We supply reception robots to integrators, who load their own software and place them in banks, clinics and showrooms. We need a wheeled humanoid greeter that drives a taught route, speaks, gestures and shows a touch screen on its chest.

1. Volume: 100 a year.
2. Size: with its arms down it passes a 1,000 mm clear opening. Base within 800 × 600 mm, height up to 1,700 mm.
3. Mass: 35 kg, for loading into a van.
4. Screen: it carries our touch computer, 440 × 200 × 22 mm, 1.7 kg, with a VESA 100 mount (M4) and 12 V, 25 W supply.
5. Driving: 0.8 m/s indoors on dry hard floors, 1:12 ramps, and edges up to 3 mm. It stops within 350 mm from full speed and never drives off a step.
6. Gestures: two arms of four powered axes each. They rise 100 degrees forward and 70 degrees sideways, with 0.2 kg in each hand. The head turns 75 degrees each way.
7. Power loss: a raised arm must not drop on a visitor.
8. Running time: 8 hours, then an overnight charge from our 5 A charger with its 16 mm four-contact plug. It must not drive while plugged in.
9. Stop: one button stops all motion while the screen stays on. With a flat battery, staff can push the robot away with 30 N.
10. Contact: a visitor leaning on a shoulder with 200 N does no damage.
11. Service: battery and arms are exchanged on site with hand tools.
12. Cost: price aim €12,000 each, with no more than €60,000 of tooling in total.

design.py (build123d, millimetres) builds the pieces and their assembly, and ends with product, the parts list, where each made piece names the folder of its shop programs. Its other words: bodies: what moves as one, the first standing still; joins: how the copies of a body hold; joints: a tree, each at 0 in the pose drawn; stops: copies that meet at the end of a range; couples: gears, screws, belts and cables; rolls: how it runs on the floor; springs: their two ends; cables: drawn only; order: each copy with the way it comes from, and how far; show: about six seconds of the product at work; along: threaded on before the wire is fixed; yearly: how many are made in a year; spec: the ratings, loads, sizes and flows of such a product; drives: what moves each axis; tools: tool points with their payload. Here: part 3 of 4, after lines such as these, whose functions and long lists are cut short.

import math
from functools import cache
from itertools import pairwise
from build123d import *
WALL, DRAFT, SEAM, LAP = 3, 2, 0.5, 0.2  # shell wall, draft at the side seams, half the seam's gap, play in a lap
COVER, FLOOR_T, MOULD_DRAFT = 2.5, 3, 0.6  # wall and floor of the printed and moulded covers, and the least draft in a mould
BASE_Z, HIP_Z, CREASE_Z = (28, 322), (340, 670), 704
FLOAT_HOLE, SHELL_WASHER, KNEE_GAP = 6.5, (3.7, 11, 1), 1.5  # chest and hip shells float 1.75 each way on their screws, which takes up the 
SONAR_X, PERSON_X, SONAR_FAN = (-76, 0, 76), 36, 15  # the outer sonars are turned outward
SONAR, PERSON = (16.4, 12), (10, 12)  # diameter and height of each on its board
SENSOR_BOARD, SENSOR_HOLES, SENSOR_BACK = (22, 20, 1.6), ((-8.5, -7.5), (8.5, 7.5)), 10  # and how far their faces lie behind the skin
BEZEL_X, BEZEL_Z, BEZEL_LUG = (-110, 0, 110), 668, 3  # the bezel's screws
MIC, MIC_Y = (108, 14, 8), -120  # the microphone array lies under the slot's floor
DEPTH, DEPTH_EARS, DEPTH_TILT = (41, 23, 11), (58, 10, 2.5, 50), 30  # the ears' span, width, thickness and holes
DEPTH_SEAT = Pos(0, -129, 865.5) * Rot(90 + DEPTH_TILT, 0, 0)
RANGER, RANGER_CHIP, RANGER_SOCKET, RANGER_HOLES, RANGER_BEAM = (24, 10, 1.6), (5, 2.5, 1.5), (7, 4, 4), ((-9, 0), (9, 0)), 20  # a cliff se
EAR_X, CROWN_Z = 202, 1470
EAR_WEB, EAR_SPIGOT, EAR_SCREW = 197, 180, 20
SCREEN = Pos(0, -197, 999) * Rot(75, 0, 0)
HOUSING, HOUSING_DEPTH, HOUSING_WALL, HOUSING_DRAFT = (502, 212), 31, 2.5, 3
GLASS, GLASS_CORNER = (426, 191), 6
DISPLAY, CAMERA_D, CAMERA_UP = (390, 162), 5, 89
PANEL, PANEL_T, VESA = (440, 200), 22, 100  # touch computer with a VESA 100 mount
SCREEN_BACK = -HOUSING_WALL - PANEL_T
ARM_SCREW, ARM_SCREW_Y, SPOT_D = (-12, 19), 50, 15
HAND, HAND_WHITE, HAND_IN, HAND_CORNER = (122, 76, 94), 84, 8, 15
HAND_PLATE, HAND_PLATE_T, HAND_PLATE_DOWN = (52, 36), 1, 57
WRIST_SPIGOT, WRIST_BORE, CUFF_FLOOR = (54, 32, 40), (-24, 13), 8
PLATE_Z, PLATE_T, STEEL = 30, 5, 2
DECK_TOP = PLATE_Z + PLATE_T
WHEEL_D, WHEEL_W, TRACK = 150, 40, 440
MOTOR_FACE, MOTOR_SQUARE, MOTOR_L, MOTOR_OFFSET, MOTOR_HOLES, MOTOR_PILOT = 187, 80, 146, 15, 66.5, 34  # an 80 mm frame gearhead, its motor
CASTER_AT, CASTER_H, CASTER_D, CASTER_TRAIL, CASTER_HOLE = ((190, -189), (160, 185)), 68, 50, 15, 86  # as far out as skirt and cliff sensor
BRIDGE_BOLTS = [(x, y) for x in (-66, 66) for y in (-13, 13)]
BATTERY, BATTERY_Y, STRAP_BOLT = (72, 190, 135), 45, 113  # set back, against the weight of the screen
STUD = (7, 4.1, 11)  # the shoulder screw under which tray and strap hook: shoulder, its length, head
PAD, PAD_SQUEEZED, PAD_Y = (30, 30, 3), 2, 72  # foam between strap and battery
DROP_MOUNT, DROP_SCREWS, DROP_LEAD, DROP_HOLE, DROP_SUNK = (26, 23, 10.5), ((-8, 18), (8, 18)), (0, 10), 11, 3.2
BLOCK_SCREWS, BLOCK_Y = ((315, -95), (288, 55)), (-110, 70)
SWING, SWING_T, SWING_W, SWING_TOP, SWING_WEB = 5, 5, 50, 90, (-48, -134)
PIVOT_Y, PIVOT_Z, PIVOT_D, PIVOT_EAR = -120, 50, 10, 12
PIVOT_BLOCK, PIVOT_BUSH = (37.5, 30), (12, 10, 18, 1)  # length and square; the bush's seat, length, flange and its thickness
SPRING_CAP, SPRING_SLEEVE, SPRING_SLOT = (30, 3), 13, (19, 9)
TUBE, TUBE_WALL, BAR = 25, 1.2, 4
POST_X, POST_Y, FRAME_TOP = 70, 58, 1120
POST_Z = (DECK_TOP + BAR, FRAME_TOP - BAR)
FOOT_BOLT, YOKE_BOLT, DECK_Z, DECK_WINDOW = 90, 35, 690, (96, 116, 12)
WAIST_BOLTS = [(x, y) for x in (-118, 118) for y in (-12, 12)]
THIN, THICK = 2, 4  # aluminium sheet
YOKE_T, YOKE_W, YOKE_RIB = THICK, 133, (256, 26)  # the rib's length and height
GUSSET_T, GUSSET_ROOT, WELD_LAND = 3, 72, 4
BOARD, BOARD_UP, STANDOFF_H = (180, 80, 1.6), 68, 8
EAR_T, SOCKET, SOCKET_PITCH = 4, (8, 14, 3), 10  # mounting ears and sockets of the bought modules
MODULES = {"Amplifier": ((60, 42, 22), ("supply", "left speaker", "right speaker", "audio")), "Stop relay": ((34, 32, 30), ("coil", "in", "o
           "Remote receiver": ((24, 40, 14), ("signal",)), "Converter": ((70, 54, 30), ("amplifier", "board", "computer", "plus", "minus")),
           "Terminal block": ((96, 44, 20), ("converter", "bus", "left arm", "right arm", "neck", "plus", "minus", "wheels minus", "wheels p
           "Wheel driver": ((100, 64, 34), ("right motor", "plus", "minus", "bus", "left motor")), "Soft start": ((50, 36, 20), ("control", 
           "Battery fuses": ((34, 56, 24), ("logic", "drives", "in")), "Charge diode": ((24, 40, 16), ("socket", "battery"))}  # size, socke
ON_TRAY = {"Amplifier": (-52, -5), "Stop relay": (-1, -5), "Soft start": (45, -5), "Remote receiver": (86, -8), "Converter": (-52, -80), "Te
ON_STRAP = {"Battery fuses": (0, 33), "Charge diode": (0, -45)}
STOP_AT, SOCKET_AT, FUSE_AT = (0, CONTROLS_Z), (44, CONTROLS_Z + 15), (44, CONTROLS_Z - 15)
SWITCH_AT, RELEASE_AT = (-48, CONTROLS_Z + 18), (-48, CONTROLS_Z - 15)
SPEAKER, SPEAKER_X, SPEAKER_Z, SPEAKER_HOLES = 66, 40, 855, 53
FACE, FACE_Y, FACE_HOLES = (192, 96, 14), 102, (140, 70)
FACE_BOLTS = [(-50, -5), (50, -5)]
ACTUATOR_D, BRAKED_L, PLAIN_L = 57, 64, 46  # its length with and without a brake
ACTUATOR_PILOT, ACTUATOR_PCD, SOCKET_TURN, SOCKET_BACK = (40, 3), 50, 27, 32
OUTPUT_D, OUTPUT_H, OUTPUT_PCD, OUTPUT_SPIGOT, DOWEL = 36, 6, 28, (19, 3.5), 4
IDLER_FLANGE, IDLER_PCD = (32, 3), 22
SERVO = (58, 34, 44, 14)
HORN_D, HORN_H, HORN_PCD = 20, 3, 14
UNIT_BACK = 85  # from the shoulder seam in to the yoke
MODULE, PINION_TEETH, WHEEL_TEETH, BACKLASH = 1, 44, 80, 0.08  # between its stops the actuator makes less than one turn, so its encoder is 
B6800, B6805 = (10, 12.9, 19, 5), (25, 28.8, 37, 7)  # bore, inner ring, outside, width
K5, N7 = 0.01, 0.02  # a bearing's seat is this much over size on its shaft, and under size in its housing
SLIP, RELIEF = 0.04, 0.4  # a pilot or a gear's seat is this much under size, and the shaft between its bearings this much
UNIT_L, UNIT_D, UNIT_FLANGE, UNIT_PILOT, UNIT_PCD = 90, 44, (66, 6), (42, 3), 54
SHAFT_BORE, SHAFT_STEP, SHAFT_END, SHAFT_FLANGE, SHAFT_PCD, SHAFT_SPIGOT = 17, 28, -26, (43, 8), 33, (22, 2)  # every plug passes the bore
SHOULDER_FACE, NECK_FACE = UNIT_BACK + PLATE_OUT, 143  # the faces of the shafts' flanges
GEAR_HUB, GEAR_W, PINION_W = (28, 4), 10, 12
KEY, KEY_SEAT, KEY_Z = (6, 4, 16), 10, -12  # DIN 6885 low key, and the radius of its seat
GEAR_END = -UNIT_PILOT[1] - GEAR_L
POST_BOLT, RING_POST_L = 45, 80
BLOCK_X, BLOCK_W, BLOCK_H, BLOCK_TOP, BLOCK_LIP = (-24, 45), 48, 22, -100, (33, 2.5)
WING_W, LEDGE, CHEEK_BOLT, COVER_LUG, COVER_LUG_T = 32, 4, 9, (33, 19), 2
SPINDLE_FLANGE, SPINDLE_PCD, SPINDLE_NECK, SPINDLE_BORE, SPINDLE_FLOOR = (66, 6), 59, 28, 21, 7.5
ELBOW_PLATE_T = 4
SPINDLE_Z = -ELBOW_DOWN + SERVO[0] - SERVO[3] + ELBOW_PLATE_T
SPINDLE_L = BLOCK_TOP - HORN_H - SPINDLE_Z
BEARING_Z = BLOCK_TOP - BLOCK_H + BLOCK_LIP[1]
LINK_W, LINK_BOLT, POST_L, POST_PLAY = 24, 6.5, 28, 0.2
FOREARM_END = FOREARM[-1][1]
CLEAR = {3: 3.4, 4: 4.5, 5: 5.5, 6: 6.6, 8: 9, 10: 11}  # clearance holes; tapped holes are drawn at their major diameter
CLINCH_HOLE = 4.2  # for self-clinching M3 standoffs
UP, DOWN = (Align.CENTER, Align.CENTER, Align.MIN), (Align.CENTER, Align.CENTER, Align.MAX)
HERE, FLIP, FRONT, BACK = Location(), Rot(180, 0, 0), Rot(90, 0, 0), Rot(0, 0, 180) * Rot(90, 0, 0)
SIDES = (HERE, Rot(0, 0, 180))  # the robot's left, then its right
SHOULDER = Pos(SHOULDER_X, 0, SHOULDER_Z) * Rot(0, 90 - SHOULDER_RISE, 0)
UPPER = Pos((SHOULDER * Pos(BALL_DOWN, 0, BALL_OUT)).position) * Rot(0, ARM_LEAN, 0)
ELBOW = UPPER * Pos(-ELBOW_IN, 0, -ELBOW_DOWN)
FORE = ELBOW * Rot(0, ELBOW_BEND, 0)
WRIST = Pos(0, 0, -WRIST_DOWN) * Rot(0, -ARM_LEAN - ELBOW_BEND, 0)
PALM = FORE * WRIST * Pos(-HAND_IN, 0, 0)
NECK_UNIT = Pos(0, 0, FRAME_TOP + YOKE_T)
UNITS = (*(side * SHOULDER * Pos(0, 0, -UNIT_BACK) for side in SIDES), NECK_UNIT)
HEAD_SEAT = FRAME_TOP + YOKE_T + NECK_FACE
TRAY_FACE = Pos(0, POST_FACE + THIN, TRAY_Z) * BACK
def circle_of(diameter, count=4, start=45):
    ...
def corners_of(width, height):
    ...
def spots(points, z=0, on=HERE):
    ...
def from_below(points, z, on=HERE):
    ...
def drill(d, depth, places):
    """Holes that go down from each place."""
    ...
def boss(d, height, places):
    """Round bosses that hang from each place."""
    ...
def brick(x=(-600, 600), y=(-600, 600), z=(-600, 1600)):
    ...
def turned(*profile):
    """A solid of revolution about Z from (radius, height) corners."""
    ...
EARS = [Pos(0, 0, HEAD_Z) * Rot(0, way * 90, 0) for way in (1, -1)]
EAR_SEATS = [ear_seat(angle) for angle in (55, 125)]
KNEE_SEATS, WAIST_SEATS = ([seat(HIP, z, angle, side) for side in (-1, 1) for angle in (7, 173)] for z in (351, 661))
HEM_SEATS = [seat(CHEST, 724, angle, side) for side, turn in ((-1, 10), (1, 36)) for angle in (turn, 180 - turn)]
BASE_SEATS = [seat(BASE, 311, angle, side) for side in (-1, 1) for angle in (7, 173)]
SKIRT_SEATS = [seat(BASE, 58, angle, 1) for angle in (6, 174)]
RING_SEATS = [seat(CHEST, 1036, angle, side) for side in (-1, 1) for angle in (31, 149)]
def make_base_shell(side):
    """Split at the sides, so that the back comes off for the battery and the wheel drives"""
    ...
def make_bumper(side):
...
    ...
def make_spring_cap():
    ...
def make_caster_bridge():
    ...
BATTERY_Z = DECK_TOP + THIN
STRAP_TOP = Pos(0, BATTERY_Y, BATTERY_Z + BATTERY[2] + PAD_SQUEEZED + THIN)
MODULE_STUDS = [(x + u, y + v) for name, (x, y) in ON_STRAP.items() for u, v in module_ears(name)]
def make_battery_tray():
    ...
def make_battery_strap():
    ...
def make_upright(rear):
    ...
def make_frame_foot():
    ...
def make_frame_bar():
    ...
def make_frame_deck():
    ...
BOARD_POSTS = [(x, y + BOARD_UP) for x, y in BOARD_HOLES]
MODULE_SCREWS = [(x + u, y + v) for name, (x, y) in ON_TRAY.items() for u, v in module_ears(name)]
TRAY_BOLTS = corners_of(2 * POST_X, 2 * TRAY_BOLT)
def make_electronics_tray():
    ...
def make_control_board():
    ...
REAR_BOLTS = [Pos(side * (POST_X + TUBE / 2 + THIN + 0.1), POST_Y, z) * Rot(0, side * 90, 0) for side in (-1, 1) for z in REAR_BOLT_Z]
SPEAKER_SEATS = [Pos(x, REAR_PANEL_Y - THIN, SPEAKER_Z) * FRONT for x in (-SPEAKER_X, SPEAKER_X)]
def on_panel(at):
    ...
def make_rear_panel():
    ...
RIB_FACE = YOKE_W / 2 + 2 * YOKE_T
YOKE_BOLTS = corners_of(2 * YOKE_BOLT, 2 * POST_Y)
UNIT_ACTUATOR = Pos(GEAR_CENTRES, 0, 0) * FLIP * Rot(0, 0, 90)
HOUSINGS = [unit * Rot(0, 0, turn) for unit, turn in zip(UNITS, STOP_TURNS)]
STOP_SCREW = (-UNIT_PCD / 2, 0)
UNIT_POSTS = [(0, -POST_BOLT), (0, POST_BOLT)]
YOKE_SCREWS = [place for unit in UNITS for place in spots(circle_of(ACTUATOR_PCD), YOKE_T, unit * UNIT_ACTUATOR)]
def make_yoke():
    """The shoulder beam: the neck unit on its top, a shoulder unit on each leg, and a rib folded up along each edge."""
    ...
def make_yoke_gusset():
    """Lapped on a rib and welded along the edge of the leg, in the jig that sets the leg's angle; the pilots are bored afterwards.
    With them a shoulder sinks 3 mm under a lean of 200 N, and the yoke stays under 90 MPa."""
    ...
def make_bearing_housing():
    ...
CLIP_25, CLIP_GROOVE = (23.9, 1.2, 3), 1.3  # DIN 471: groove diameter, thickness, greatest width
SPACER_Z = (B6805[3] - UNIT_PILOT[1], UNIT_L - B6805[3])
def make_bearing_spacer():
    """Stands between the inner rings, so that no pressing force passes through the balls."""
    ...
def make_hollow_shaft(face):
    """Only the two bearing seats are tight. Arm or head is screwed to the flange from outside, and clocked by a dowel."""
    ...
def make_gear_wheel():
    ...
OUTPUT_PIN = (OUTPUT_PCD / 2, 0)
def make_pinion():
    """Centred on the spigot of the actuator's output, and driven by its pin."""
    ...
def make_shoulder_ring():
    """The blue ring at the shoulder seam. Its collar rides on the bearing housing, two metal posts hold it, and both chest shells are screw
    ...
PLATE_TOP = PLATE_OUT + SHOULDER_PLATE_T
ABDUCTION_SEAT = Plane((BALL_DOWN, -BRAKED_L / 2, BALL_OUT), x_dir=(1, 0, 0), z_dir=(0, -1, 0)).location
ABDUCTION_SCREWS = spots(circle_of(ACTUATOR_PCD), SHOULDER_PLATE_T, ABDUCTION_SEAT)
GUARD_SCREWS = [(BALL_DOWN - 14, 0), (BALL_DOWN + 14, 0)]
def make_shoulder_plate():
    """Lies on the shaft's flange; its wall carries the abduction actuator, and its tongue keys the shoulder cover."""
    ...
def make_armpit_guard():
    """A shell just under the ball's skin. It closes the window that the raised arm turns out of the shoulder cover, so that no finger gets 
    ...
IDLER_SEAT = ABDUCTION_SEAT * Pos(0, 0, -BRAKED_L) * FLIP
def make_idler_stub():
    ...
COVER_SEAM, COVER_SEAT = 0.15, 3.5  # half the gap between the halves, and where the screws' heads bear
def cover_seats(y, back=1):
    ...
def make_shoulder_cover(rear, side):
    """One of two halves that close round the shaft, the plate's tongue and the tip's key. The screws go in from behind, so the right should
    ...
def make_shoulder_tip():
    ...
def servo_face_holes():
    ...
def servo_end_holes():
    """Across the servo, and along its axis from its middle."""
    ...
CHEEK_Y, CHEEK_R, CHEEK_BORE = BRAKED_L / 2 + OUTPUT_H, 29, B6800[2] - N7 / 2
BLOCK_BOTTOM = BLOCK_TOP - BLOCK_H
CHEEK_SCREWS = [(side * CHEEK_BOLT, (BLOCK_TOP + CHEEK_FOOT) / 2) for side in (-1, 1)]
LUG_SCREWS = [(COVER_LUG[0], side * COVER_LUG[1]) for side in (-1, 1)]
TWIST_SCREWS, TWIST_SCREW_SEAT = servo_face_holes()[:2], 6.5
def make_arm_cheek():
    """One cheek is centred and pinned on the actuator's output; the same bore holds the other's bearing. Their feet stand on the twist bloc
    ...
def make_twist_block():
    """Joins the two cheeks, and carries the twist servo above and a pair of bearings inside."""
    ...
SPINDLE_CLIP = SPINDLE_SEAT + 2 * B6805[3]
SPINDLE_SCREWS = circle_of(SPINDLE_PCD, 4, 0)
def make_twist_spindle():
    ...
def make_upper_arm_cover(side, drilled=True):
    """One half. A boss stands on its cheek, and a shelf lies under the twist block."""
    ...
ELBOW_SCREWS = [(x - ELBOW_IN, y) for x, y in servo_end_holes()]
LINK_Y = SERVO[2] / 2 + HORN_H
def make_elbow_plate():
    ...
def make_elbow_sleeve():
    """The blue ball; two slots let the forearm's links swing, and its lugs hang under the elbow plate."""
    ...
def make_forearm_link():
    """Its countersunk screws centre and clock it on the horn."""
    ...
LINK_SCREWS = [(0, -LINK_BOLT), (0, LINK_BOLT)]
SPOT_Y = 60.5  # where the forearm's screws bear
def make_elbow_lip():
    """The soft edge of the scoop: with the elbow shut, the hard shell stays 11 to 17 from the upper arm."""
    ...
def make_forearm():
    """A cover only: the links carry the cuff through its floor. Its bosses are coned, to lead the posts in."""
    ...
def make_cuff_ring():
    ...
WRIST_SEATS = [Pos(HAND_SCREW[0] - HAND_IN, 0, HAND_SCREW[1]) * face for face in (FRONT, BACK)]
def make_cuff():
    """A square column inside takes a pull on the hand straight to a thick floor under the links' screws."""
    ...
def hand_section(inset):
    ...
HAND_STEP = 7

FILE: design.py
def make_hand():
    """A hollow block with a step at each end for its blue trim, and a socket for the wrist."""
    wide, deep, long = WRIST_SPIGOT
    seats = [Pos(HAND_IN, 0, 0) * place for place in WRIST_SEATS]
    with BuildPart() as part:
        extrude(Plane.YZ * hand_section(HAND_STEP), HAND[0] / 2, both=True)
        fillet([edge for k in (0, -1) for edge in part.faces().sort_by(Axis.X)[k].edges()], 2)
        extrude(Plane.YZ * hand_section(0), HAND_WHITE / 2, both=True)
        extrude(Plane.YZ * hand_section(COVER), HAND_WHITE / 2 - COVER, both=True, mode=Mode.SUBTRACT)
        extrude(Plane.YZ * hand_section(HAND_STEP + 2), HAND[0] / 2 - COVER, both=True, mode=Mode.SUBTRACT)
        boss(12, HAND[1] / 2 - deep / 2 - 1.1, [place * Pos(0, 0, HAND[1] / 2 - 1) for place in seats])
        drill(9, 6, [place * Pos(0, 0, HAND[1] / 2) for place in seats])
        drill(CLEAR[3], HAND[1] / 2, [place * Pos(0, 0, HAND[1] / 2) for place in seats])
        with BuildSketch():
            with Locations((HAND_IN, 0)):
                RectangleRounded(wide + 0.4, deep + 0.4, 5)
        extrude(amount=-COVER, mode=Mode.SUBTRACT)
        with BuildSketch(*(Plane(face * Pos(0, -HAND_PLATE_DOWN, HAND[1] / 2)) for face in (FRONT, BACK))):
            RectangleRounded(HAND_PLATE[0] + 0.4, HAND_PLATE[1] + 0.4, 1)
        extrude(amount=-1.2, mode=Mode.SUBTRACT)
    return part.part


def make_hand_trim():
    start, end = HAND_WHITE / 2 + 0.1, HAND[0] / 2 - 2
    with BuildPart() as part:
        loft([Plane.YZ.offset(x) * hand_section(inset) for x, inset in ((start, 0), (start + 8, 0.3), (end, 5))], ruled=True)
        extrude(Plane.YZ * hand_section(HAND_STEP - 0.15), HAND[0], mode=Mode.SUBTRACT)
    return part.part


def make_hand_plate():
    with BuildPart() as part:
        with BuildSketch():
            RectangleRounded(*HAND_PLATE, 1)
        extrude(amount=HAND_PLATE_T)
    return part.part


# Bought parts

def socket_screw(d, length, head, key):
    with BuildPart() as part:
        add(turned((0, -length), (0.4 * d, -length), (d / 2, 0.1 * d - length), *head, (0, head[-1][1])))
        with BuildSketch(Plane.XY.offset(head[-1][1])):
            RegularPolygon(key / 2, 6, major_radius=False)
        extrude(amount=-0.4 * d, mode=Mode.SUBTRACT)
    return part.part


@cache
def make_cap_screw(d, length):
    head, key = {3: (5.5, 2.5), 4: (7, 3), 5: (8.5, 4), 6: (10, 5), 8: (13, 6)}[d]
    return socket_screw(d, length, [(d / 2, 0), (head / 2, 0), (head / 2, 0.9 * d), (head / 2 - 0.1 * d, d)], key)


@cache
def make_button_screw(d, length):
    r, h = 0.95 * d, 0.55 * d
    return socket_screw(d, length, [(d / 2, 0), (r, 0), (r, 0.15 * h), (0.85 * r, 0.55 * h), (0.45 * r, h)], d / 2 + 0.5)


@cache
def make_countersunk_screw(d, length):
    return socket_screw(d, length, [(d / 2, -0.62 * d), (1.12 * d, 0)], d / 2 + 0.5)


def make_shoulder_screw(d, length, shoulder, shoulder_l, head, head_h):
    return socket_screw(d, shoulder_l + length, [(d / 2, -shoulder_l), (shoulder / 2 - 0.3, -shoulder_l), (shoulder / 2, 0.3 - shoulder_l), (shoulder / 2, 0), (head / 2, 0),
                                                 (head / 2, head_h - 0.5), (head / 2 - 0.5, head_h)], d / 2 + 1)


def make_dowel():
    with BuildPart() as part:
        Cylinder(DOWEL / 2, 12, align=UP)
        chamfer(part.edges().filter_by(GeomType.CIRCLE), 0.4)
    return part.part


def make_pivot_bush():
    seat, length, flange, flange_t = PIVOT_BUSH
    bore, outside = PIVOT_D / 2 + 0.02, seat / 2 + 0.02
    with BuildPart() as part:
        add(turned((bore, flange_t - length), (outside - 0.4, flange_t - length), (outside, flange_t - length + 1), (outside, 0), (flange / 2, 0), (flange / 2, flange_t), (bore, flange_t)))
    return part.part


@cache
def make_tapping_screw(d, length=9.5):
    with BuildPart() as part:
        add(turned((0, -length), (0.1 * d, -length), (d / 2, 0.8 * d - length), (d / 2, 0), (0.95 * d, 0), (0.95 * d, 0.48 * d), (0.62 * d, 0.83 * d), (0, 0.83 * d)))
    return part.part


def make_lock_nut(d, flats, height, collar):
    with BuildPart() as part:
        with BuildSketch():
            RegularPolygon(flats / 2, 6, major_radius=False)
        extrude(amount=height)
        Cylinder(0.45 * flats, collar, align=UP)
        drill(d, collar, [Pos(0, 0, collar)])
    return part.part


def make_clinch_stud(d, length):
    with BuildPart() as part:
        Cylinder(d / 2, length, align=UP)
        chamfer(part.edges().sort_by(Axis.Z)[-1], 0.35)
    return part.part


@cache
def make_sleeve(bore, outside, low, high):
    """Inserts, standoffs, washers and the rings of bearings."""
    with BuildPart() as part:
        add(turned((bore / 2, low), (outside / 2, low), (outside / 2, high), (bore / 2, high)))
    return part.part


def make_bearing_ring(size, outer):
    bore, ring, outside, width = size
    return make_sleeve(ring + 0.1, outside, 0, width) if outer else make_sleeve(bore, ring, 0, width)


def make_circlip(size):
    groove, thickness, width = size
    lugs = [(groove / 2 + 1.6, side * 3.2) for side in (-1, 1)]
    with BuildPart() as part:
        with BuildSketch():
            with Locations((-0.7, 0)):
                Circle(groove / 2 + width - 0.7)
            with Locations(*lugs):
                Circle(2.1)
                Circle(1, mode=Mode.SUBTRACT)
            Circle(groove / 2, mode=Mode.SUBTRACT)
            Rectangle(groove, 2.6, align=(Align.MIN, Align.CENTER), mode=Mode.SUBTRACT)
        extrude(amount=thickness)
    return part.part


def make_cable_bush():
    """Slit, to go round a lead whose plugs are on."""
    rim, sunk, bore = SHAFT_SPIGOT[0] / 2 + 0.4, THICK - SHAFT_SPIGOT[1] - 0.2, SHAFT_BORE / 2
    with BuildPart() as part:
        add(turned((bore, -sunk), (rim, -sunk), (rim, 0), (rim + 1.2, 0), (rim + 1.2, 1.2), (bore + 1.2, 1.2), (bore, 0)))
        add(brick((-20, 0), (-0.1, 0.1)), mode=Mode.SUBTRACT)
    return part.part


def make_deck_grommet():
    wide, deep, corner = DECK_WINDOW
    with BuildPart() as part:
        for grow, below, height, mode in ((4, 1.5, STEEL + 3, Mode.ADD), (5, 0.05, STEEL + 0.1, Mode.SUBTRACT)):
            with BuildSketch(Plane.XY.offset(-below)):
                RectangleRounded(wide + 2 * grow, deep + 2 * grow, corner + grow)
                RectangleRounded(wide - 2 * below, deep - 2 * below, corner - below, mode=Mode.SUBTRACT)
            extrude(amount=height, mode=mode)
    return part.part


def make_battery_pad():
    with BuildPart() as part:
        Box(*PAD, align=DOWN)
    return part.part


def make_key():
    with BuildPart() as part:
        with BuildSketch():
            SlotOverall(KEY[2], KEY[0])
        extrude(amount=KEY[1])
    return part.part


def make_post(length):
    with BuildPart() as part:
        add(turned((0, -8), (2, -8), (2, 0), (3.5, 0), (3.5, length - 0.5), (3, length), (2, length), (2, length - 9), (0, length - 9)))
    return part.part


def actuator_sockets():
    """The two bus sockets, opposite each other."""
    return [Rot(0, 0, SOCKET_TURN + turn) * Pos(ACTUATOR_D / 2, 0, -SOCKET_BACK) * Rot(0, 90, 0) for turn in (0, 180)]


def actuator_holes(length):
    return spots(circle_of(ACTUATOR_PCD)) + from_below(circle_of(IDLER_PCD), -length)


@cache
def make_actuator(length):
    (pilot, pilot_l), radius, bore = ACTUATOR_PILOT, ACTUATOR_D / 2, OUTPUT_D / 2 + 0.1
    pilot = (pilot - SLIP) / 2
    with BuildPart() as part:
        add(turned((0, -length), (radius - 1, -length), (radius, 1 - length), (radius, -1), (radius - 1, 0), (pilot, 0), (pilot, pilot_l - 0.5), (pilot - 0.5, pilot_l),
                   (bore, pilot_l), (bore, -4), (bore + 2, -4), (bore + 2, -8.1), (0, -8.1)))
        drill(3, 7, actuator_holes(length))
        with Locations(*actuator_sockets()):
            Box(14, 6, 3, align=DOWN, mode=Mode.SUBTRACT)
    return part.part


@cache
def make_actuator_output():
    """The flange in its crossed-roller bearing, with a spigot and a driving pin."""
    (spigot, spigot_l), radius = OUTPUT_SPIGOT, OUTPUT_D / 2
    spigot, top = (spigot - N7 - SLIP) / 2, OUTPUT_H + spigot_l
    with BuildPart() as part:
        add(turned((0, -8.05), (radius + 2.05, -8.05), (radius + 2.05, -4.05), (radius, -4.05), (radius, OUTPUT_H), (spigot, OUTPUT_H), (spigot, top - 0.5), (spigot - 0.5, top), (0, top)))
        add(Pos(*OUTPUT_PIN, top - 12) * make_dowel())
        drill(4, 9, spots(circle_of(OUTPUT_PCD), OUTPUT_H))
    return part.part


def servo_holes():
    length, _, depth, end = SERVO
    return spots(servo_face_holes()) + [Pos(length - end, y, z - depth / 2) * Rot(0, 90, 0) for y, z in servo_end_holes()]


def servo_sockets():
    """The bus sockets, one in each flank."""
    length, width, depth, end = SERVO
    return [Pos((length - end) / 2, side * width / 2, -depth / 2) * Rot(-side * 90, 0, 0) for side in (-1, 1)]


@cache
def make_servo():
    length, width, depth, end = SERVO
    with BuildPart() as part:
        with BuildSketch():
            with Locations((length / 2 - end, 0)):
                RectangleRounded(length, width, 2)
        extrude(amount=-depth)
        drill(HORN_D + 0.2, 3.6, [HERE, Pos(0, 0, -depth) * FLIP])
        drill(8.1, depth, [HERE])
        drill(3, 6, servo_holes())
        with Locations(*servo_sockets()):
            Box(11, 5, 3, align=DOWN, mode=Mode.SUBTRACT)
    return part.part


HORN_FACES = [Pos(0, 0, HORN_H), Pos(0, 0, -SERVO[2] - HORN_H) * FLIP]


@cache
def make_servo_horn():
    """The output: the horn, and the ball-bearing idler opposite it."""
    with BuildPart() as part:
        boss(HORN_D, HORN_H + 3.5, HORN_FACES)
        boss(8, SERVO[2], [HERE])
        drill(3, 6, [p for face in HORN_FACES for p in spots(circle_of(HORN_PCD), on=face)])
        drill(4, 6, HORN_FACES)
    return part.part


BRAKE_BOX = (14, 26, 22)  # over the brake: its release lever and switch
BRAKE_TOP = Pos(2 - MOTOR_OFFSET - MOTOR_SQUARE / 2 - BRAKE_BOX[0], 0, BRAKE_BOX[2] / 2 + 3 - MOTOR_L) * Rot(0, -90, 0)


def make_gearmotor():
    with BuildPart() as part:
        with BuildSketch():
            with Locations((-MOTOR_OFFSET, 0)):
                RectangleRounded(MOTOR_SQUARE, MOTOR_SQUARE, 5)
        extrude(amount=-50)
        boss(MOTOR_SQUARE - 4, MOTOR_L, [Pos(-MOTOR_OFFSET, 0, 0)])
        with Locations(BRAKE_TOP):
            Box(BRAKE_BOX[2], BRAKE_BOX[1], BRAKE_BOX[0] + 4, align=DOWN)
        boss(MOTOR_PILOT, 3, [Pos(0, 0, 3)])
        drill(14.05, 23, [Pos(0, 0, 3)])
        drill(5, 10, spots(MOTOR_SCREWS))
    return part.part


HUB = (11, 37)  # where the wheel's hub begins and ends on the motor's shaft


def make_gearmotor_shaft():
    with BuildPart() as part:
        add(turned((0, -20), (7, -20), (7, HUB[0]), (5, HUB[0]), (5, HUB[1] - 1), (4.5, HUB[1] - 0.5), (0, HUB[1] - 0.5)))
        add(brick((0, 6.5), (-2, 2), (HUB[0] + 1, HUB[1] - 2)))
        drill(4, 11, [Pos(0, 0, HUB[1] - 0.5)])
    return part.part


def make_drive_wheel():
    near, radius = TRACK / 2 - WHEEL_W / 2 - MOTOR_FACE, WHEEL_D / 2
    far = near + WHEEL_W
    with BuildPart() as part:
        add(turned((5.02, HUB[0]), (14, HUB[0]), (14, near + 12), (56, near + 12), (58, near), (radius - 5, near), (radius, near + 6), (radius, far - 6),
                   (radius - 5, far), (58, far), (56, near + 18), (14, near + 18), (14, HUB[1]), (5.02, HUB[1])))
        add(brick((0, 6.8), (-2.02, 2.02)), mode=Mode.SUBTRACT)
        drill(24, WHEEL_W, spots(circle_of(70, 6), far))
    return part.part


CASTER_AXLE = Pos(0, CASTER_TRAIL, CASTER_D / 2) * Rot(0, 90, 0)


def make_caster_stem():
    with BuildPart() as part:
        add(turned((0, CASTER_H - 14), (8, CASTER_H - 14), (8, CASTER_H - 11), (5, CASTER_H - 11), (5, CASTER_H - 5), (20, CASTER_H - 5), (20, CASTER_H),
                   (5, CASTER_H), (5, CASTER_H + 16), (0, CASTER_H + 16)))
    return part.part


def make_caster_fork():
    top = CASTER_H - 5.05
    with BuildPart() as part:
        with BuildSketch(Plane.YZ):
            Polygon((-15, top), (-15, top - 8), (CASTER_TRAIL - 5, CASTER_D / 2 - 8), (CASTER_TRAIL + 8, CASTER_D / 2 - 6), (15, top), align=None)
        extrude(amount=13, both=True)
        add(brick(x=(-10.5, 10.5)), mode=Mode.SUBTRACT)
        boss(42, 5.9, [Pos(0, 0, top)])
        drill(10.1, 6, [Pos(0, 0, top)])
        boss(8, 30, [CASTER_AXLE * Pos(0, 0, 15)])
    return part.part


def make_battery():
    with BuildPart() as part:
        Box(*BATTERY, align=UP)
        fillet(part.edges(), 4)
        with Locations(*spots(corners_of(48, 100), BATTERY[2])):
            Box(10, 16, 6, align=DOWN, mode=Mode.SUBTRACT)
    return part.part

def make_module(name):
    """A cased module with two screw ears and a keyed socket for each lead."""
    size = MODULES[name][0]
    with BuildPart() as part:
        Box(*size, align=UP)
        chamfer(part.edges().filter_by(Axis.Z), 2)
        Box(14, size[1] + 20, EAR_T, align=UP)
        drill(CLEAR[3], EAR_T, spots(module_ears(name), EAR_T))
        with Locations(*module_sockets(name).values()):
            Box(*SOCKET, align=UP, mode=Mode.SUBTRACT)
    return part.part


def make_touch_computer():
    with BuildPart() as part:
        with BuildSketch(Plane.XY.offset(-HOUSING_WALL)):
            RectangleRounded(*PANEL, 6)
        extrude(amount=-PANEL_T)
        with BuildSketch(Plane.XY.offset(-HOUSING_WALL)):
            RectangleRounded(GLASS[0] - 2, GLASS[1] - 2, 5)
        extrude(amount=HOUSING_WALL - 0.5)
        with BuildSketch(Plane.XY.offset(-0.5)):
            Rectangle(*DISPLAY)
            with Locations((0, CAMERA_UP)):
                Circle(CAMERA_D / 2)
        extrude(amount=-0.3, mode=Mode.SUBTRACT)
        drill(4, 8, [place * FLIP for place in spots(corners_of(VESA, VESA), SCREEN_BACK)])
        add(brick((-30, 30), (-8, 8), (SCREEN_BACK, SCREEN_BACK + 5)), mode=Mode.SUBTRACT)
    return part.part


def make_face_display():
    with BuildPart() as part:
        Box(*FACE, align=UP)
        drill(3, 6, [place * FLIP for place in spots(corners_of(*FACE_HOLES))])
        Box(13, 6, 4, align=UP, mode=Mode.SUBTRACT)
    return part.part


def make_microphone():
    with BuildPart() as part:
        Box(*MIC, align=UP)
    return part.part


SENSOR_SOCKET = (8, 6, 4)


def make_sensor(size):
    """A transducer or lens on its driver board, with two screw holes and a socket that faces down."""
    (d, length), (_, high, thick) = size, SENSOR_BOARD
    with BuildPart() as part:
        Cylinder(d / 2, length, align=DOWN)
        with Locations((0, 0, -length)):
            Box(*SENSOR_BOARD, align=DOWN)
        with Locations((0, (SENSOR_SOCKET[1] - high) / 2, -length - thick)):
            Box(*SENSOR_SOCKET, align=DOWN)
        drill(3.1, thick, spots(SENSOR_HOLES, -length))
    return part.part


def make_depth_sensor():
    """Lens and emitter lie side by side in its face, and the USB socket in its back."""
    span, ear_w, ear_t, _ = DEPTH_EARS
    with BuildPart() as part:
        Box(*DEPTH, align=DOWN)
        fillet(part.edges().filter_by(Axis.Z), 2)
        with Locations((0, 0, -DEPTH_PAD)):
            Box(span, ear_w, ear_t, align=DOWN)
        drill(CLEAR[3], ear_t, spots(DEPTH_SCREWS, -DEPTH_PAD))
        drill(6, 0.3, spots([(-5, 0), (5, 0)]))
        with Locations((0, 0, -DEPTH[2])):
            Box(9, 4, 3, align=UP, mode=Mode.SUBTRACT)
    return part.part


def make_drop_sensor():
    with BuildPart() as part:
        Box(*RANGER, align=DOWN)
        Box(*RANGER_CHIP, align=UP)
        with Locations((0, 0, -RANGER[2])):
            Box(*RANGER_SOCKET, align=DOWN)
        drill(2.4, RANGER[2], spots(RANGER_HOLES))
    return part.part


def make_speaker():
    with BuildPart() as part:
        with BuildSketch():
            RectangleRounded(SPEAKER, SPEAKER, 6)
        extrude(amount=4)
        add(turned((0, 0), (30, 0), (30, 4), (18, 18), (22, 18), (22, 30), (0, 30)))
        add(turned((0, 0), (27, 0), (10, 12), (0, 8)), mode=Mode.SUBTRACT)
        drill(CLEAR[3], 4, spots(corners_of(SPEAKER_HOLES, SPEAKER_HOLES), 4))
    return part.part


PANEL_DEPTH = 30


def make_panel_part(thread, *outside):
    """A round switch, socket or holder: a threaded body behind the panel, and its outline in front."""
    with BuildPart() as part:
        add(turned((0, -PANEL_DEPTH), (thread / 2 - 1, -PANEL_DEPTH), (thread / 2 - 1, -12), (thread / 2, -12), (thread / 2, 0), *outside, (0, outside[-1][1])))
    return part.part


def make_panel_nut(thread):
    with BuildPart() as part:
        with BuildSketch():
            RegularPolygon(thread / 2 + 2.5, 6, major_radius=False)
            Circle(thread / 2, mode=Mode.SUBTRACT)
        extrude(amount=-4)
    return part.part


# Where every copy stands

def both(*places):
    return [side * place for side in SIDES for place in places]


def each_unit(*places):
    return [unit * place for unit in UNITS for place in places]


def fore_and_aft(frame, out, points=((0, 0),)):
    return [place for face in (FRONT, BACK) for place in spots(points, out, frame * face)]


def sunk(seats, depth=WALL + 2 * LAP):
    return [place * Pos(0, 0, -depth) for place in seats]


UNIT_HORN = UNIT_ACTUATOR * Rot(0, 0, 180 / PINION_TEETH)
ABDUCTION_HORN = UPPER * FRONT * Pos(0, 0, BRAKED_L / 2) * Rot(0, 0, -90)
IDLER_BEARING = UPPER * BACK * Pos(0, 0, CHEEK_Y - (B6800[3] - THICK) / 2)
TWIST_SERVO = UPPER * Pos(0, 0, BLOCK_TOP) * FLIP
ELBOW_SERVO = ELBOW * FRONT * Pos(0, 0, SERVO[2] / 2) * Rot(0, 0, 90)
UNIT_BEARINGS = each_unit(Pos(0, 0, -UNIT_PILOT[1]), Pos(0, 0, SPACER_Z[1]))
FLANGES = [unit * Pos(0, 0, face) for unit, face in zip(UNITS, (SHOULDER_FACE, SHOULDER_FACE, NECK_FACE))]
HEAD_SEATS = [ear * place for ear in EARS for place in EAR_SEATS]
CHEST_SEATS = [*HEM_SEATS[:2], *RING_SEATS[:2], *HEM_SEATS[2:], *RING_SEATS[2:]]
BLOCK_SEATS = from_below([(side * x, y) for side in (1, -1) for x, y in BLOCK_SCREWS], DECK_TOP)
HAND_SEATS = [FORE * WRIST * place for place in WRIST_SEATS]
EAR_SEAT = [(-EAR_SCREW, 0), (EAR_SCREW, 0)]

AT = {
    "Caster bridge": CASTERS, "Caster stem": CASTERS, "Caster fork": CASTERS,
    "Caster wheel": [caster * CASTER_AXLE for caster in CASTERS],
    "Caster nut": [caster * Pos(0, 0, CASTER_H + THICK) for caster in CASTERS],
    "Bridge screw": [place for caster in CASTERS for place in spots(BRIDGE_BOLTS, DECK_TOP + THICK, caster)],
    "Battery pad": spots([(0, BATTERY_Y - PAD_Y), (0, BATTERY_Y + PAD_Y)], BATTERY_Z + BATTERY[2] + PAD_SQUEEZED),
    "Strap stud": spots([STUD_AT], DECK_TOP + STUD[1]),
    "Strap screw": spots([STRAP_SCREW_AT], BATTERY_Z + THIN),
    **{name: spots([at], on=STRAP_TOP) for name, at in ON_STRAP.items()},
    "Module stud": spots(MODULE_STUDS, -THIN, STRAP_TOP), "Module nut": spots(MODULE_STUDS, EAR_T, STRAP_TOP),
    "Wheel driver": [DRIVER_SEAT], "Driver screw": spots(module_ears("Wheel driver"), EAR_T, DRIVER_SEAT),
    "Drop sensor mount": DROP_MOUNTS, "Drop sensor": DROP_SEATS + FAR_SEATS,
    "Mount screw": [p for mount in DROP_MOUNTS for p in from_below(DROP_SCREWS, DROP_SUNK - DROP_MOUNT[2], mount)],
    "Drop sensor screw": [*(p for place in DROP_SEATS for p in spots(RANGER_HOLES, on=place)), *(p for place in FAR_SEATS for p in from_below(RANGER_HOLES, -RANGER[2], place))],
    "Pivot block": PIVOTS, "Pivot screw": under_pivots(), "Pivot bush": pivot_faces(PIVOT_BLOCK[0], (1, -1)),
    "Pivot pin": pivot_faces(SWING_W), "Pivot nut": pivot_faces(SWING_W, (-1,)),
    "Wheel spring": spots(SPRING_AT, SWING_TOP), "Spring cap": spots(SPRING_AT, SPRING_TOP),
    "Spring bolt": spots(SPRING_AT, SPRING_TOP + SPRING_CAP[1]), "Spring nut": from_below(SPRING_AT, PLATE_Z),
    "Gearmotor": both(MOTOR_SEAT), "Gearmotor shaft": both(MOTOR_SEAT), "Drive wheel": both(MOTOR_SEAT),
    "Motor screw": both(*spots(MOTOR_SCREWS, SWING_T, MOTOR_SEAT)),
    "Wheel washer": both(MOTOR_SEAT * Pos(0, 0, HUB[1])),
    "Wheel screw": both(MOTOR_SEAT * Pos(0, 0, HUB[1] + 1)),
    "Frame foot": both(Pos(POST_X, 0, DECK_TOP)),
    "Front upright": spots([(POST_X, -POST_Y), (-POST_X, -POST_Y)]),
    "Rear upright": spots([(POST_X, POST_Y), (-POST_X, POST_Y)]),
    "Frame bar": both(Pos(0, -POST_Y, POST_Z[1])),
    "Frame bolt": spots(FOOT_BOLTS, DECK_TOP + BAR),
    "Frame nut": from_below(FOOT_BOLTS, PLATE_Z),
    "Block insert": BLOCK_SEATS,
    "Block screw": sunk(BLOCK_SEATS, -PLATE_T),
    "Skirt insert": sunk(SKIRT_SEATS),
    "Base screw": BASE_SEATS + SKIRT_SEATS,
    "Knee insert": sunk(KNEE_SEATS + BASE_SEATS),
    "Waist insert": sunk(WAIST_SEATS + HEM_SEATS),
    "Waist screw": spots(WAIST_BOLTS, CREASE_Z - 3),
    "Ultrasonic sensor": [sensor_place(x) for x in SONAR_X], "Depth sensor": [DEPTH_SEAT],
    "Sensor screw": [p for place, (_, length) in WAIST_SENSORS for p in from_below(SENSOR_HOLES, -length - SENSOR_BOARD[2], place)],
    "Bezel screw": sunk(BEZEL_SEATS, -BEZEL_LUG), "Depth sensor screw": from_below(DEPTH_SCREWS, -DEPTH[2], DEPTH_SEAT),
    "Hip shell": both(HERE), "Belly plate": both(HERE), "Collar": both(HERE),
    "Hip washer": KNEE_SEATS, "Hip screw": sunk(KNEE_SEATS, -SHELL_WASHER[2]) + WAIST_SEATS,
    "Tray screw": spots(TRAY_BOLTS, on=TRAY_FACE),
    "Board standoff": spots(BOARD_POSTS, -THIN, TRAY_FACE),
    "Board screw": spots(BOARD_POSTS, STANDOFF_H - THIN + BOARD[2], TRAY_FACE),
    **{name: spots([at], on=TRAY_FACE) for name, at in ON_TRAY.items()},
    "Module screw": spots(MODULE_SCREWS, EAR_T, TRAY_FACE),
    "Yoke gusset": both(*(Pos(0, side * (RIB_FACE + GUSSET_T / 2), 0) * FRONT for side in (-1, 1))), "Yoke screw": spots(YOKE_BOLTS, on=NECK_UNIT),
    "Bearing housing": HOUSINGS, "Hollow shaft": UNITS[:2], "Bearing spacer": UNITS,
    "Housing screw": [p for housing in HOUSINGS for p in spots(circle_of(UNIT_PCD), UNIT_FLANGE[1], housing)],
    "Stop screw": [p for housing in HOUSINGS for p in from_below([STOP_SCREW], -YOKE_T, housing)],
    "Unit outer ring": UNIT_BEARINGS, "Unit inner ring": UNIT_BEARINGS,
    "Dowel": [flange * Pos(-SHAFT_PCD / 2, 0, -SHAFT_FLANGE[1]) for flange in FLANGES],
    "Unit servo": [unit * UNIT_ACTUATOR for unit in UNITS[:2]], "Unit servo horn": [unit * UNIT_HORN for unit in UNITS[:2]],
    "Unit servo screw": YOKE_SCREWS,
    "Pinion": each_unit(UNIT_HORN * Pos(0, 0, OUTPUT_H)),
    "Pinion screw": each_unit(*spots(circle_of(OUTPUT_PCD), OUTPUT_H + PINION_W, UNIT_HORN)),
    "Gear wheel": each_unit(Pos(0, 0, -UNIT_PILOT[1]) * Rot(0, 180, 0)),
    "Key": each_unit(Pos(-KEY_SEAT, 0, KEY_Z) * Rot(0, -90, 0)),
    "Gear circlip": each_unit(Pos(0, 0, GEAR_END) * FLIP),
    "Shoulder ring": both(SHOULDER),
    "Ring post": both(*spots(UNIT_POSTS, -UNIT_BACK, SHOULDER)), "Ring screw": both(*spots(UNIT_POSTS, on=SHOULDER)),
    "Ring insert": sunk(RING_SEATS),
    "Chest washer": CHEST_SEATS, "Chest screw": sunk(CHEST_SEATS, -SHELL_WASHER[2]),
    "Screen bracket screw": SCREEN_BOLTS,
    "Screen screw": from_below(corners_of(VESA, VESA), SCREEN_BACK - 2 * THIN, SCREEN),
    "Screen housing screw": [SCREEN * place for place in HOUSING_SEATS],
    "Panel screw": REAR_BOLTS,
    "Speaker": SPEAKER_SEATS,
    "Speaker screw": [p for place in SPEAKER_SEATS for p in spots(corners_of(SPEAKER_HOLES, SPEAKER_HOLES), 4, place)],
    "Neck screw": spots(UNIT_POSTS, 4, NECK_UNIT),
    "Head screw": spots(circle_of(SHAFT_PCD), HEAD_SEAT + THICK),
    "Face bracket screw": spots(FACE_BOLTS, HEAD_SEAT + THICK + THIN),
    "Face screw": from_below(corners_of(*FACE_HOLES), -THIN, FACE_SEAT),
    "Ear ring": EARS, "Ear cap": EARS,
    "Ear insert": [place for ear in EARS for place in from_below(EAR_SEAT, EAR_WEB + 3, ear)],
    "Ear screw": [place for ear in EARS for place in from_below(EAR_SEAT, EAR_WEB - THICK, ear)],
    "Head insert": sunk(HEAD_SEATS), "Head shell screw": HEAD_SEATS,
    "Shoulder plate": both(SHOULDER), "Armpit guard": both(SHOULDER), "Shoulder tip": both(SHOULDER),
    "Guard screw": both(*spots(GUARD_SCREWS, PLATE_TOP, SHOULDER)),
    "Cable bush": [*both(SHOULDER * Pos(0, 0, PLATE_TOP)), Pos(0, 0, HEAD_SEAT + THICK)],
    "Flange screw": both(*spots(circle_of(SHAFT_PCD), PLATE_TOP, SHOULDER)),
    **{name: [side * SHOULDER * place for side, back in zip(SIDES, (1, -1)) for place in cover_seats(y, back)]
       for name, y in (("Shoulder cover screw", COVER_SEAT), ("Shoulder cover insert", -COVER_SEAM))},
    "Abduction servo": both(SHOULDER * ABDUCTION_SEAT), "Abduction horn": both(ABDUCTION_HORN),
    "Abduction servo screw": both(*(SHOULDER * place for place in ABDUCTION_SCREWS)),
    "Idler stub": both(SHOULDER * IDLER_SEAT), "Idler outer ring": both(IDLER_BEARING), "Idler inner ring": both(IDLER_BEARING),
    "Idler screw": both(*spots(circle_of(IDLER_PCD), IDLER_FLANGE[1], SHOULDER * IDLER_SEAT)),
    "Idler washer": both(IDLER_BEARING * Pos(0, 0, B6800[3])), "Idler end screw": both(IDLER_BEARING * Pos(0, 0, B6800[3] + 1)),
    "Arm cheek": both(*fore_and_aft(UPPER, CHEEK_Y)),
    "Cheek horn screw": both(*spots(circle_of(OUTPUT_PCD), CHEEK_Y + THICK, UPPER * FRONT)),
    "Cheek screw": both(*fore_and_aft(UPPER, CHEEK_Y + THICK, CHEEK_SCREWS)),
    "Twist block": both(UPPER), "Upper arm cover A": both(UPPER), "Upper arm cover B": both(UPPER),
    "Twist outer ring": both(*(UPPER * Pos(0, 0, BEARING_Z + k * B6805[3]) for k in (0, 1))),
    "Twist inner ring": both(*(UPPER * Pos(0, 0, BEARING_Z + k * B6805[3]) for k in (0, 1))),
    "Twist servo": both(TWIST_SERVO), "Twist horn": both(TWIST_SERVO),
    "Twist servo screw": both(*from_below(TWIST_SCREWS, BLOCK_BOTTOM + TWIST_SCREW_SEAT, UPPER)),
    "Twist spindle": both(UPPER * Pos(0, 0, SPINDLE_Z)),
    "Twist circlip": both(UPPER * Pos(0, 0, SPINDLE_Z + SPINDLE_CLIP)),
    "Spindle screw": both(*from_below(circle_of(HORN_PCD), SPINDLE_Z + SPINDLE_L - SPINDLE_FLOOR, UPPER)),
    "Upper arm screw": both(*(UPPER * Pos(ARM_SCREW[0], 0, ARM_SCREW[1]) * face * Pos(0, 0, ARM_SCREW_Y) for face in (FRONT, BACK))),
    "Cover lug screw": both(*from_below(LUG_SCREWS, BLOCK_BOTTOM - COVER_LUG_T, UPPER)),
    "Elbow plate": both(UPPER * Pos(0, 0, SPINDLE_Z)),
    "Elbow plate screw": both(*from_below(SPINDLE_SCREWS[::2], SPINDLE_Z - ELBOW_PLATE_T, UPPER)),
    "Elbow servo": both(ELBOW_SERVO), "Elbow horn": both(FORE * FRONT * Pos(0, 0, SERVO[2] / 2)),
    "Elbow servo screw": both(*spots(ELBOW_SCREWS, SPINDLE_Z, UPPER)),
    "Elbow sleeve": both(ELBOW),
    "Sleeve screw": both(*from_below(SPINDLE_SCREWS[1::2], SPINDLE_Z - ELBOW_PLATE_T - 3, UPPER)),
    "Forearm link": both(*(FORE * side for side in SIDES)),
    "Link horn screw": both(*fore_and_aft(FORE, LINK_Y + THICK, circle_of(HORN_PCD))),
    "Forearm post": both(*fore_and_aft(FORE, LINK_Y + THICK)),
    "Forearm": both(FORE), "Elbow lip": both(FORE), "Cuff": both(FORE), "Cuff ring": both(FORE * Pos(0, 0, FOREARM_END)),
    "Forearm screw": both(*fore_and_aft(FORE, SPOT_Y)),
    "Cuff washer": both(*from_below(LINK_SCREWS, FOREARM_END - CUFF_FLOOR, FORE)),
    "Cuff screw": both(*from_below(LINK_SCREWS, FOREARM_END - CUFF_FLOOR - 1, FORE)),
    "Wrist insert": both(*sunk(HAND_SEATS, -WRIST_SPIGOT[1] / 2)),
    "Hand": both(PALM), "Hand trim": both(*(PALM * side for side in SIDES)),
    "Hand plate": both(*fore_and_aft(PALM, HAND[1] / 2 - 1.15, [(0, -HAND_PLATE_DOWN)])),
    "Hand screw": both(*sunk(HAND_SEATS, 6 - HAND[1] / 2)),
}


def placed(name, piece):
    return [place * piece for place in AT[name]]


if __name__ == "__main__":
    insert_m3, nut_m8, large_washer = make_sleeve(3, 4, -5, 0), make_lock_nut(8, 13, 6.8, 9.2), make_sleeve(4.3, 12, 0, 1)
    shell_washer = make_sleeve(*SHELL_WASHER[:2], 0, SHELL_WASHER[2])
    assembly = Compound(children=[
        make_chassis_plate(),  # Chassis plate-1
        *placed("Caster bridge", make_caster_bridge()),  # Caster bridge
        *placed("Caster stem", make_caster_stem()),  # Caster stem
        *placed("Caster fork", make_caster_fork()),  # Caster fork
        *placed("Caster wheel", make_sleeve(8.1, CASTER_D, -10, 10)),  # Caster wheel
        *placed("Caster nut", make_lock_nut(10, 16, 8.4, 11.4)),  # Caster nut
        *placed("Bridge screw", make_cap_screw(5, 10)),  # Bridge screw
        make_battery_tray(),  # Battery tray-1
        Pos(0, BATTERY_Y, BATTERY_Z) * make_battery(),  # Battery-1
        make_battery_strap(),  # Battery strap-1
        *placed("Battery pad", make_battery_pad()),  # Battery pad
        *placed("Strap stud", make_shoulder_screw(5, 7, *STUD, 2.7)),  # Strap stud
        *placed("Strap screw", make_cap_screw(5, 10)),  # Strap screw
        *placed("Battery fuses", make_module("Battery fuses")),  # Battery fuses
        *placed("Charge diode", make_module("Charge diode")),  # Charge diode
        *placed("Module stud", make_clinch_stud(3, 12)),  # Module stud
        *placed("Module nut", make_lock_nut(3, 5.5, 2.4, 4)),  # Module nut
        *placed("Wheel driver", make_module("Wheel driver")),  # Wheel driver
        *placed("Driver screw", make_cap_screw(3, 8)),  # Driver screw
        *placed("Drop sensor mount", make_drop_sensor_mount()),  # Drop sensor mount
        *placed("Mount screw", make_cap_screw(3, 12)),  # Mount screw
        *placed("Drop sensor", make_drop_sensor()),  # Drop sensor
        *placed("Drop sensor screw", make_tapping_screw(2.2, 6.5)),  # Drop sensor screw
        *placed("Pivot block", make_pivot_block()),  # Pivot block
        *placed("Pivot screw", make_countersunk_screw(5, 12)),  # Pivot screw
        *placed("Pivot bush", make_pivot_bush()),  # Pivot bush
        *placed("Pivot pin", make_shoulder_screw(8, 13, PIVOT_D - N7, SWING_W, 16, 7)),  # Pivot pin
        *placed("Pivot nut", nut_m8),  # Pivot nut
        make_motor_bracket(1),  # Left motor bracket-1
        make_motor_bracket(-1),  # Right motor bracket-1
        *placed("Wheel spring", make_wheel_spring()),  # Wheel spring
        *placed("Spring cap", make_spring_cap()),  # Spring cap
        *placed("Spring bolt", make_cap_screw(8, 120)),  # Spring bolt
        *placed("Spring nut", nut_m8),  # Spring nut
        *placed("Gearmotor", make_gearmotor()),  # Gearmotor
        *placed("Gearmotor shaft", make_gearmotor_shaft()),  # Gearmotor shaft
        *placed("Motor screw", make_cap_screw(5, 12)),  # Motor screw
        *placed("Drive wheel", make_drive_wheel()),  # Drive wheel
        *placed("Wheel washer", large_washer),  # Wheel washer
        *placed("Wheel screw", make_cap_screw(4, 10)),  # Wheel screw
        *placed("Frame foot", make_frame_foot()),  # Frame foot
        *placed("Front upright", make_upright(False)),  # Front upright
        *placed("Rear upright", make_upright(True)),  # Rear upright
        Pos(0, 0, DECK_Z) * make_frame_deck(),  # Frame deck-1
        Pos(0, 0, DECK_Z) * make_deck_grommet(),  # Deck grommet-1
        *placed("Frame bar", make_frame_bar()),  # Frame bar
        *placed("Frame bolt", make_cap_screw(8, 20)),  # Frame bolt
        *placed("Frame nut", nut_m8),  # Frame nut
        make_base_shell(-1),  # Base front-1
        make_base_shell(1),  # Base back-1
        make_bumper(-1),  # Front bumper-1
        make_bumper(1),  # Rear bumper-1
        make_toe_trim(1),  # Left toe trim-1
        make_toe_trim(-1),  # Right toe trim-1
        make_shell_block(1),  # Left shell block-1
        make_shell_block(-1),  # Right shell block-1
        *placed("Block insert", make_sleeve(4, 5, -6, 0)),  # Block insert
        *placed("Block screw", make_cap_screw(4, 10)),  # Block screw
        *placed("Skirt insert", insert_m3),  # Skirt insert
        *placed("Base screw", make_button_screw(3, 8)),  # Base screw
        make_knee_ring(),  # Knee ring-1
        *placed("Knee insert", insert_m3),  # Knee insert
        *placed("Hip shell", make_hip_shell()),  # Hip shell
        *placed("Hip washer", shell_washer),  # Hip washer
        *placed("Hip screw", make_button_screw(3, 10)),  # Hip screw
        make_waist(),  # Waist-1
        *placed("Waist insert", insert_m3),  # Waist insert
        *placed("Waist screw", make_cap_screw(3, 12)),  # Waist screw
        make_sensor_bezel(),  # Sensor bezel-1
        *placed("Bezel screw", make_tapping_screw(2.9)),  # Bezel screw
        *placed("Ultrasonic sensor", make_sensor(SONAR)),  # Ultrasonic sensor
        sensor_place(PERSON_X) * make_sensor(PERSON),  # Person sensor-1
        *placed("Sensor screw", make_tapping_screw(2.9)),  # Sensor screw
        TRAY_FACE * make_electronics_tray(),  # Electronics tray-1
        *placed("Tray screw", make_tapping_screw(4.2)),  # Tray screw
        *placed("Board standoff", make_sleeve(3, CLINCH_HOLE, 0, STANDOFF_H)),  # Board standoff
        TRAY_FACE * Pos(0, BOARD_UP, STANDOFF_H - THIN) * make_control_board(),  # Control board-1
        *placed("Board screw", make_cap_screw(3, 6)),  # Board screw
        *placed("Amplifier", make_module("Amplifier")),  # Amplifier
        *placed("Terminal block", make_module("Terminal block")),  # Terminal block
        *placed("Stop relay", make_module("Stop relay")),  # Stop relay
        *placed("Soft start", make_module("Soft start")),  # Soft start
        *placed("Remote receiver", make_module("Remote receiver")),  # Remote receiver
        *placed("Converter", make_module("Converter")),  # Converter
        *placed("Module screw", make_tapping_screw(2.9)),  # Module screw
        make_yoke(),  # Yoke-1
        *placed("Yoke gusset", make_yoke_gusset()),  # Yoke gusset
        *placed("Yoke screw", make_cap_screw(5, 10)),  # Yoke screw
        *placed("Bearing housing", make_bearing_housing()),  # Bearing housing
        *placed("Housing screw", make_cap_screw(4, 10)),  # Housing screw
        *placed("Stop screw", make_cap_screw(6, 10)),  # Stop screw
        *placed("Unit outer ring", make_bearing_ring(B6805, True)),  # Unit outer ring
        *placed("Unit inner ring", make_bearing_ring(B6805, False)),  # Unit inner ring
        *placed("Bearing spacer", make_bearing_spacer()),  # Bearing spacer
        *placed("Unit servo", make_actuator(BRAKED_L)),  # Unit servo
        *placed("Unit servo horn", make_actuator_output()),  # Unit servo horn
        NECK_UNIT * UNIT_ACTUATOR * make_actuator(PLAIN_L),  # Neck servo-1
        NECK_UNIT * UNIT_HORN * make_actuator_output(),  # Neck servo horn-1
        *placed("Unit servo screw", make_countersunk_screw(3, 10)),  # Unit servo screw
        *placed("Pinion", make_pinion()),  # Pinion
        *placed("Pinion screw", make_cap_screw(4, 20)),  # Pinion screw
        *placed("Hollow shaft", make_hollow_shaft(SHOULDER_FACE)),  # Hollow shaft
        NECK_UNIT * make_hollow_shaft(NECK_FACE),  # Neck shaft-1
        *placed("Dowel", make_dowel()),  # Dowel
        *placed("Key", make_key()),  # Key
        *placed("Gear wheel", make_gear_wheel()),  # Gear wheel
        *placed("Gear circlip", make_circlip(CLIP_25)),  # Gear circlip
        *placed("Shoulder ring", make_shoulder_ring()),  # Shoulder ring
        *placed("Ring post", make_post(RING_POST_L)),  # Ring post
        *placed("Ring screw", make_cap_screw(4, 12)),  # Ring screw
        *placed("Ring insert", insert_m3),  # Ring insert
        make_chest_shell(-1),  # Chest front-1
        make_chest_shell(1),  # Chest back-1
        *placed("Belly plate", make_belly_plate()),  # Belly plate
        *placed("Chest washer", shell_washer),  # Chest washer
        *placed("Chest screw", make_button_screw(3, 10)),  # Chest screw
        make_microphone_pocket(),  # Microphone pocket-1
        MIC_SEAT * make_microphone(),  # Microphone array-1
        *placed("Depth sensor", make_depth_sensor()),  # Depth sensor
        *placed("Depth sensor screw", make_tapping_screw(2.9)),  # Depth sensor screw
        make_screen_bracket(),  # Screen bracket-1
        *placed("Screen bracket screw", make_tapping_screw(4.2)),  # Screen bracket screw
        SCREEN * make_screen_plate(),  # Screen plate-1
        SCREEN * make_touch_computer(),  # Touch computer-1
        *placed("Screen screw", make_cap_screw(4, 10)),  # Screen screw
        SCREEN * make_screen_housing(),  # Screen housing-1
        *placed("Screen housing screw", make_tapping_screw(2.9)),  # Screen housing screw
        make_rear_panel(),  # Rear panel-1

        *placed("Panel screw", make_tapping_screw(4.2)),  # Panel screw
        on_panel(STOP_AT) * make_panel_part(22, (15, 0), (15, 8), (10, 10), (10, 23), (20, 23), (20, 30), (12, 35)),  # Stop button-1
        on_panel(STOP_AT) * Pos(0, 0, -THIN) * make_panel_nut(22),  # Stop button nut-1
        on_panel(SOCKET_AT) * make_panel_part(16, (9.5, 0), (9.5, 2), (8, 2), (8, 9)),  # Charging socket-1
        on_panel(SOCKET_AT) * Pos(0, 0, -THIN) * make_panel_nut(16),  # Charging socket nut-1
        on_panel(FUSE_AT) * make_panel_part(12, (8, 0), (8, 3), (6.5, 3), (6.5, 13)),  # Fuse holder-1
        on_panel(FUSE_AT) * Pos(0, 0, -THIN) * make_panel_nut(12),  # Fuse holder nut-1
        on_panel(SWITCH_AT) * make_panel_part(12, (8.5, 0), (8.5, 2), (6, 2), (6, 7), (1.8, 7), (2.8, 22)),  # Main switch-1
        on_panel(SWITCH_AT) * Pos(0, 0, -THIN) * make_panel_nut(12),  # Main switch nut-1
        on_panel(RELEASE_AT) * make_panel_part(16, (10, 0), (10, 3), (4, 3), (4, 22), (14, 26), (14, 32), (11, 35)),  # Brake release-1
        on_panel(RELEASE_AT) * Pos(0, 0, -THIN) * make_panel_nut(16),  # Brake release nut-1
        *placed("Speaker", make_speaker()),  # Speaker
        *placed("Speaker screw", make_tapping_screw(2.9)),  # Speaker screw
        *placed("Collar", make_collar()),  # Collar
        make_neck(),  # Neck-1
        *placed("Neck screw", make_cap_screw(4, 8)),  # Neck screw
        make_head_bracket(),  # Head bracket-1
        *placed("Head screw", make_cap_screw(4, 12)),  # Head screw
        make_face_bracket(),  # Face bracket-1
        *placed("Face bracket screw", make_cap_screw(4, 6)),  # Face bracket screw
        FACE_SEAT * make_face_display(),  # Face display-1
        *placed("Face screw", make_cap_screw(3, 6)),  # Face screw
        *placed("Ear ring", make_ear_ring()),  # Ear ring
        *placed("Ear cap", make_ear_cap()),  # Ear cap
        *placed("Ear insert", insert_m3),  # Ear insert
        *placed("Ear screw", make_cap_screw(3, 12)),  # Ear screw
        *placed("Head insert", insert_m3),  # Head insert
        make_head_shell(-1),  # Head front-1
        make_head_shell(1),  # Head back-1
        *placed("Head shell screw", make_button_screw(3, 8)),  # Head shell screw
        make_visor(),  # Visor-1
        Pos(0, 0, CROWN_Z + LAP) * make_crown(),  # Crown-1
        *placed("Shoulder plate", make_shoulder_plate()),  # Shoulder plate
        *placed("Cable bush", make_cable_bush()),  # Cable bush
        *placed("Flange screw", make_cap_screw(4, 12)),  # Flange screw
        *placed("Armpit guard", make_armpit_guard()),  # Armpit guard
        *placed("Guard screw", make_tapping_screw(2.9, 13)),  # Guard screw
        SHOULDER * make_shoulder_cover(False, 1),  # Shoulder cover A-1
        SHOULDER * make_shoulder_cover(True, 1),  # Shoulder cover B-1
        SIDES[1] * SHOULDER * make_shoulder_cover(False, -1),  # Shoulder cover C-1
        SIDES[1] * SHOULDER * make_shoulder_cover(True, -1),  # Shoulder cover D-1
        *placed("Shoulder tip", make_shoulder_tip()),  # Shoulder tip
        *placed("Shoulder cover insert", insert_m3),  # Shoulder cover insert
        *placed("Shoulder cover screw", make_cap_screw(3, 8)),  # Shoulder cover screw
        *placed("Abduction servo", make_actuator(BRAKED_L)),  # Abduction servo
        *placed("Abduction horn", make_actuator_output()),  # Abduction horn
        *placed("Abduction servo screw", make_countersunk_screw(3, 10)),  # Abduction servo screw
        *placed("Idler stub", make_idler_stub()),  # Idler stub
        *placed("Idler screw", make_countersunk_screw(3, 8)),  # Idler screw
        *placed("Idler outer ring", make_bearing_ring(B6800, True)),  # Idler outer ring
        *placed("Idler inner ring", make_bearing_ring(B6800, False)),  # Idler inner ring
        *placed("Idler washer", large_washer),  # Idler washer
        *placed("Idler end screw", make_cap_screw(4, 10)),  # Idler end screw
        *placed("Arm cheek", make_arm_cheek()),  # Arm cheek
        *placed("Cheek horn screw", make_cap_screw(4, 12)),  # Cheek horn screw
        *placed("Cheek screw", make_cap_screw(4, 12)),  # Cheek screw
        *placed("Twist block", make_twist_block()),  # Twist block
        *placed("Twist outer ring", make_bearing_ring(B6805, True)),  # Twist outer ring
        *placed("Twist inner ring", make_bearing_ring(B6805, False)),  # Twist inner ring
        *placed("Twist servo", make_servo()),  # Twist servo
        *placed("Twist horn", make_servo_horn()),  # Twist horn
        *placed("Twist servo screw", make_cap_screw(3, 20)),  # Twist servo screw
        *placed("Twist spindle", make_twist_spindle()),  # Twist spindle
        *placed("Twist circlip", make_circlip(CLIP_25)),  # Twist circlip
        *placed("Spindle screw", make_cap_screw(3, 12)),  # Spindle screw
        *placed("Upper arm cover A", make_upper_arm_cover(-1)),  # Upper arm cover A
        *placed("Upper arm cover B", make_upper_arm_cover(1)),  # Upper arm cover B
        *placed("Upper arm screw", make_button_screw(4, 12)),  # Upper arm screw
        *placed("Cover lug screw", make_cap_screw(3, 8)),  # Cover lug screw
        *placed("Elbow plate", make_elbow_plate()),  # Elbow plate
        *placed("Elbow plate screw", make_cap_screw(3, 10)),  # Elbow plate screw
        *placed("Elbow servo", make_servo()),  # Elbow servo
        *placed("Elbow horn", make_servo_horn()),  # Elbow horn
        *placed("Elbow servo screw", make_countersunk_screw(3, 8)),  # Elbow servo screw
        *placed("Elbow sleeve", make_elbow_sleeve()),  # Elbow sleeve
        *placed("Sleeve screw", make_cap_screw(3, 12)),  # Sleeve screw
        *placed("Forearm link", make_forearm_link()),  # Forearm link
        *placed("Link horn screw", make_countersunk_screw(3, 8)),  # Link horn screw
        *placed("Forearm post", make_post(POST_L)),  # Forearm post
        *placed("Forearm", make_forearm()),  # Forearm
        *placed("Elbow lip", make_elbow_lip()),  # Elbow lip
        *placed("Forearm screw", make_button_screw(4, 8)),  # Forearm screw
        *placed("Cuff ring", make_cuff_ring()),  # Cuff ring
        *placed("Cuff", make_cuff()),  # Cuff
        *placed("Cuff washer", large_washer),  # Cuff washer
        *placed("Cuff screw", make_cap_screw(4, 16)),  # Cuff screw
        *placed("Wrist insert", insert_m3),  # Wrist insert
        *placed("Hand", make_hand()),  # Hand
        *placed("Hand trim", make_hand_trim()),  # Hand trim
        *placed("Hand plate", make_hand_plate()),  # Hand plate
        *placed("Hand screw", make_button_screw(3, 20)),  # Hand screw
    ])


# The product

def copies(*names, share=(0, 1)):
    """The copies of these pieces: all of them, or one of several equal shares."""
    counts = [len(AT.get(name, [HERE])) for name in names]
    return [f"{name}-{k + 1}" for name, count in zip(names, counts) for k in range(share[0] * count // share[1], (share[0] + 1) * count // share[1])]
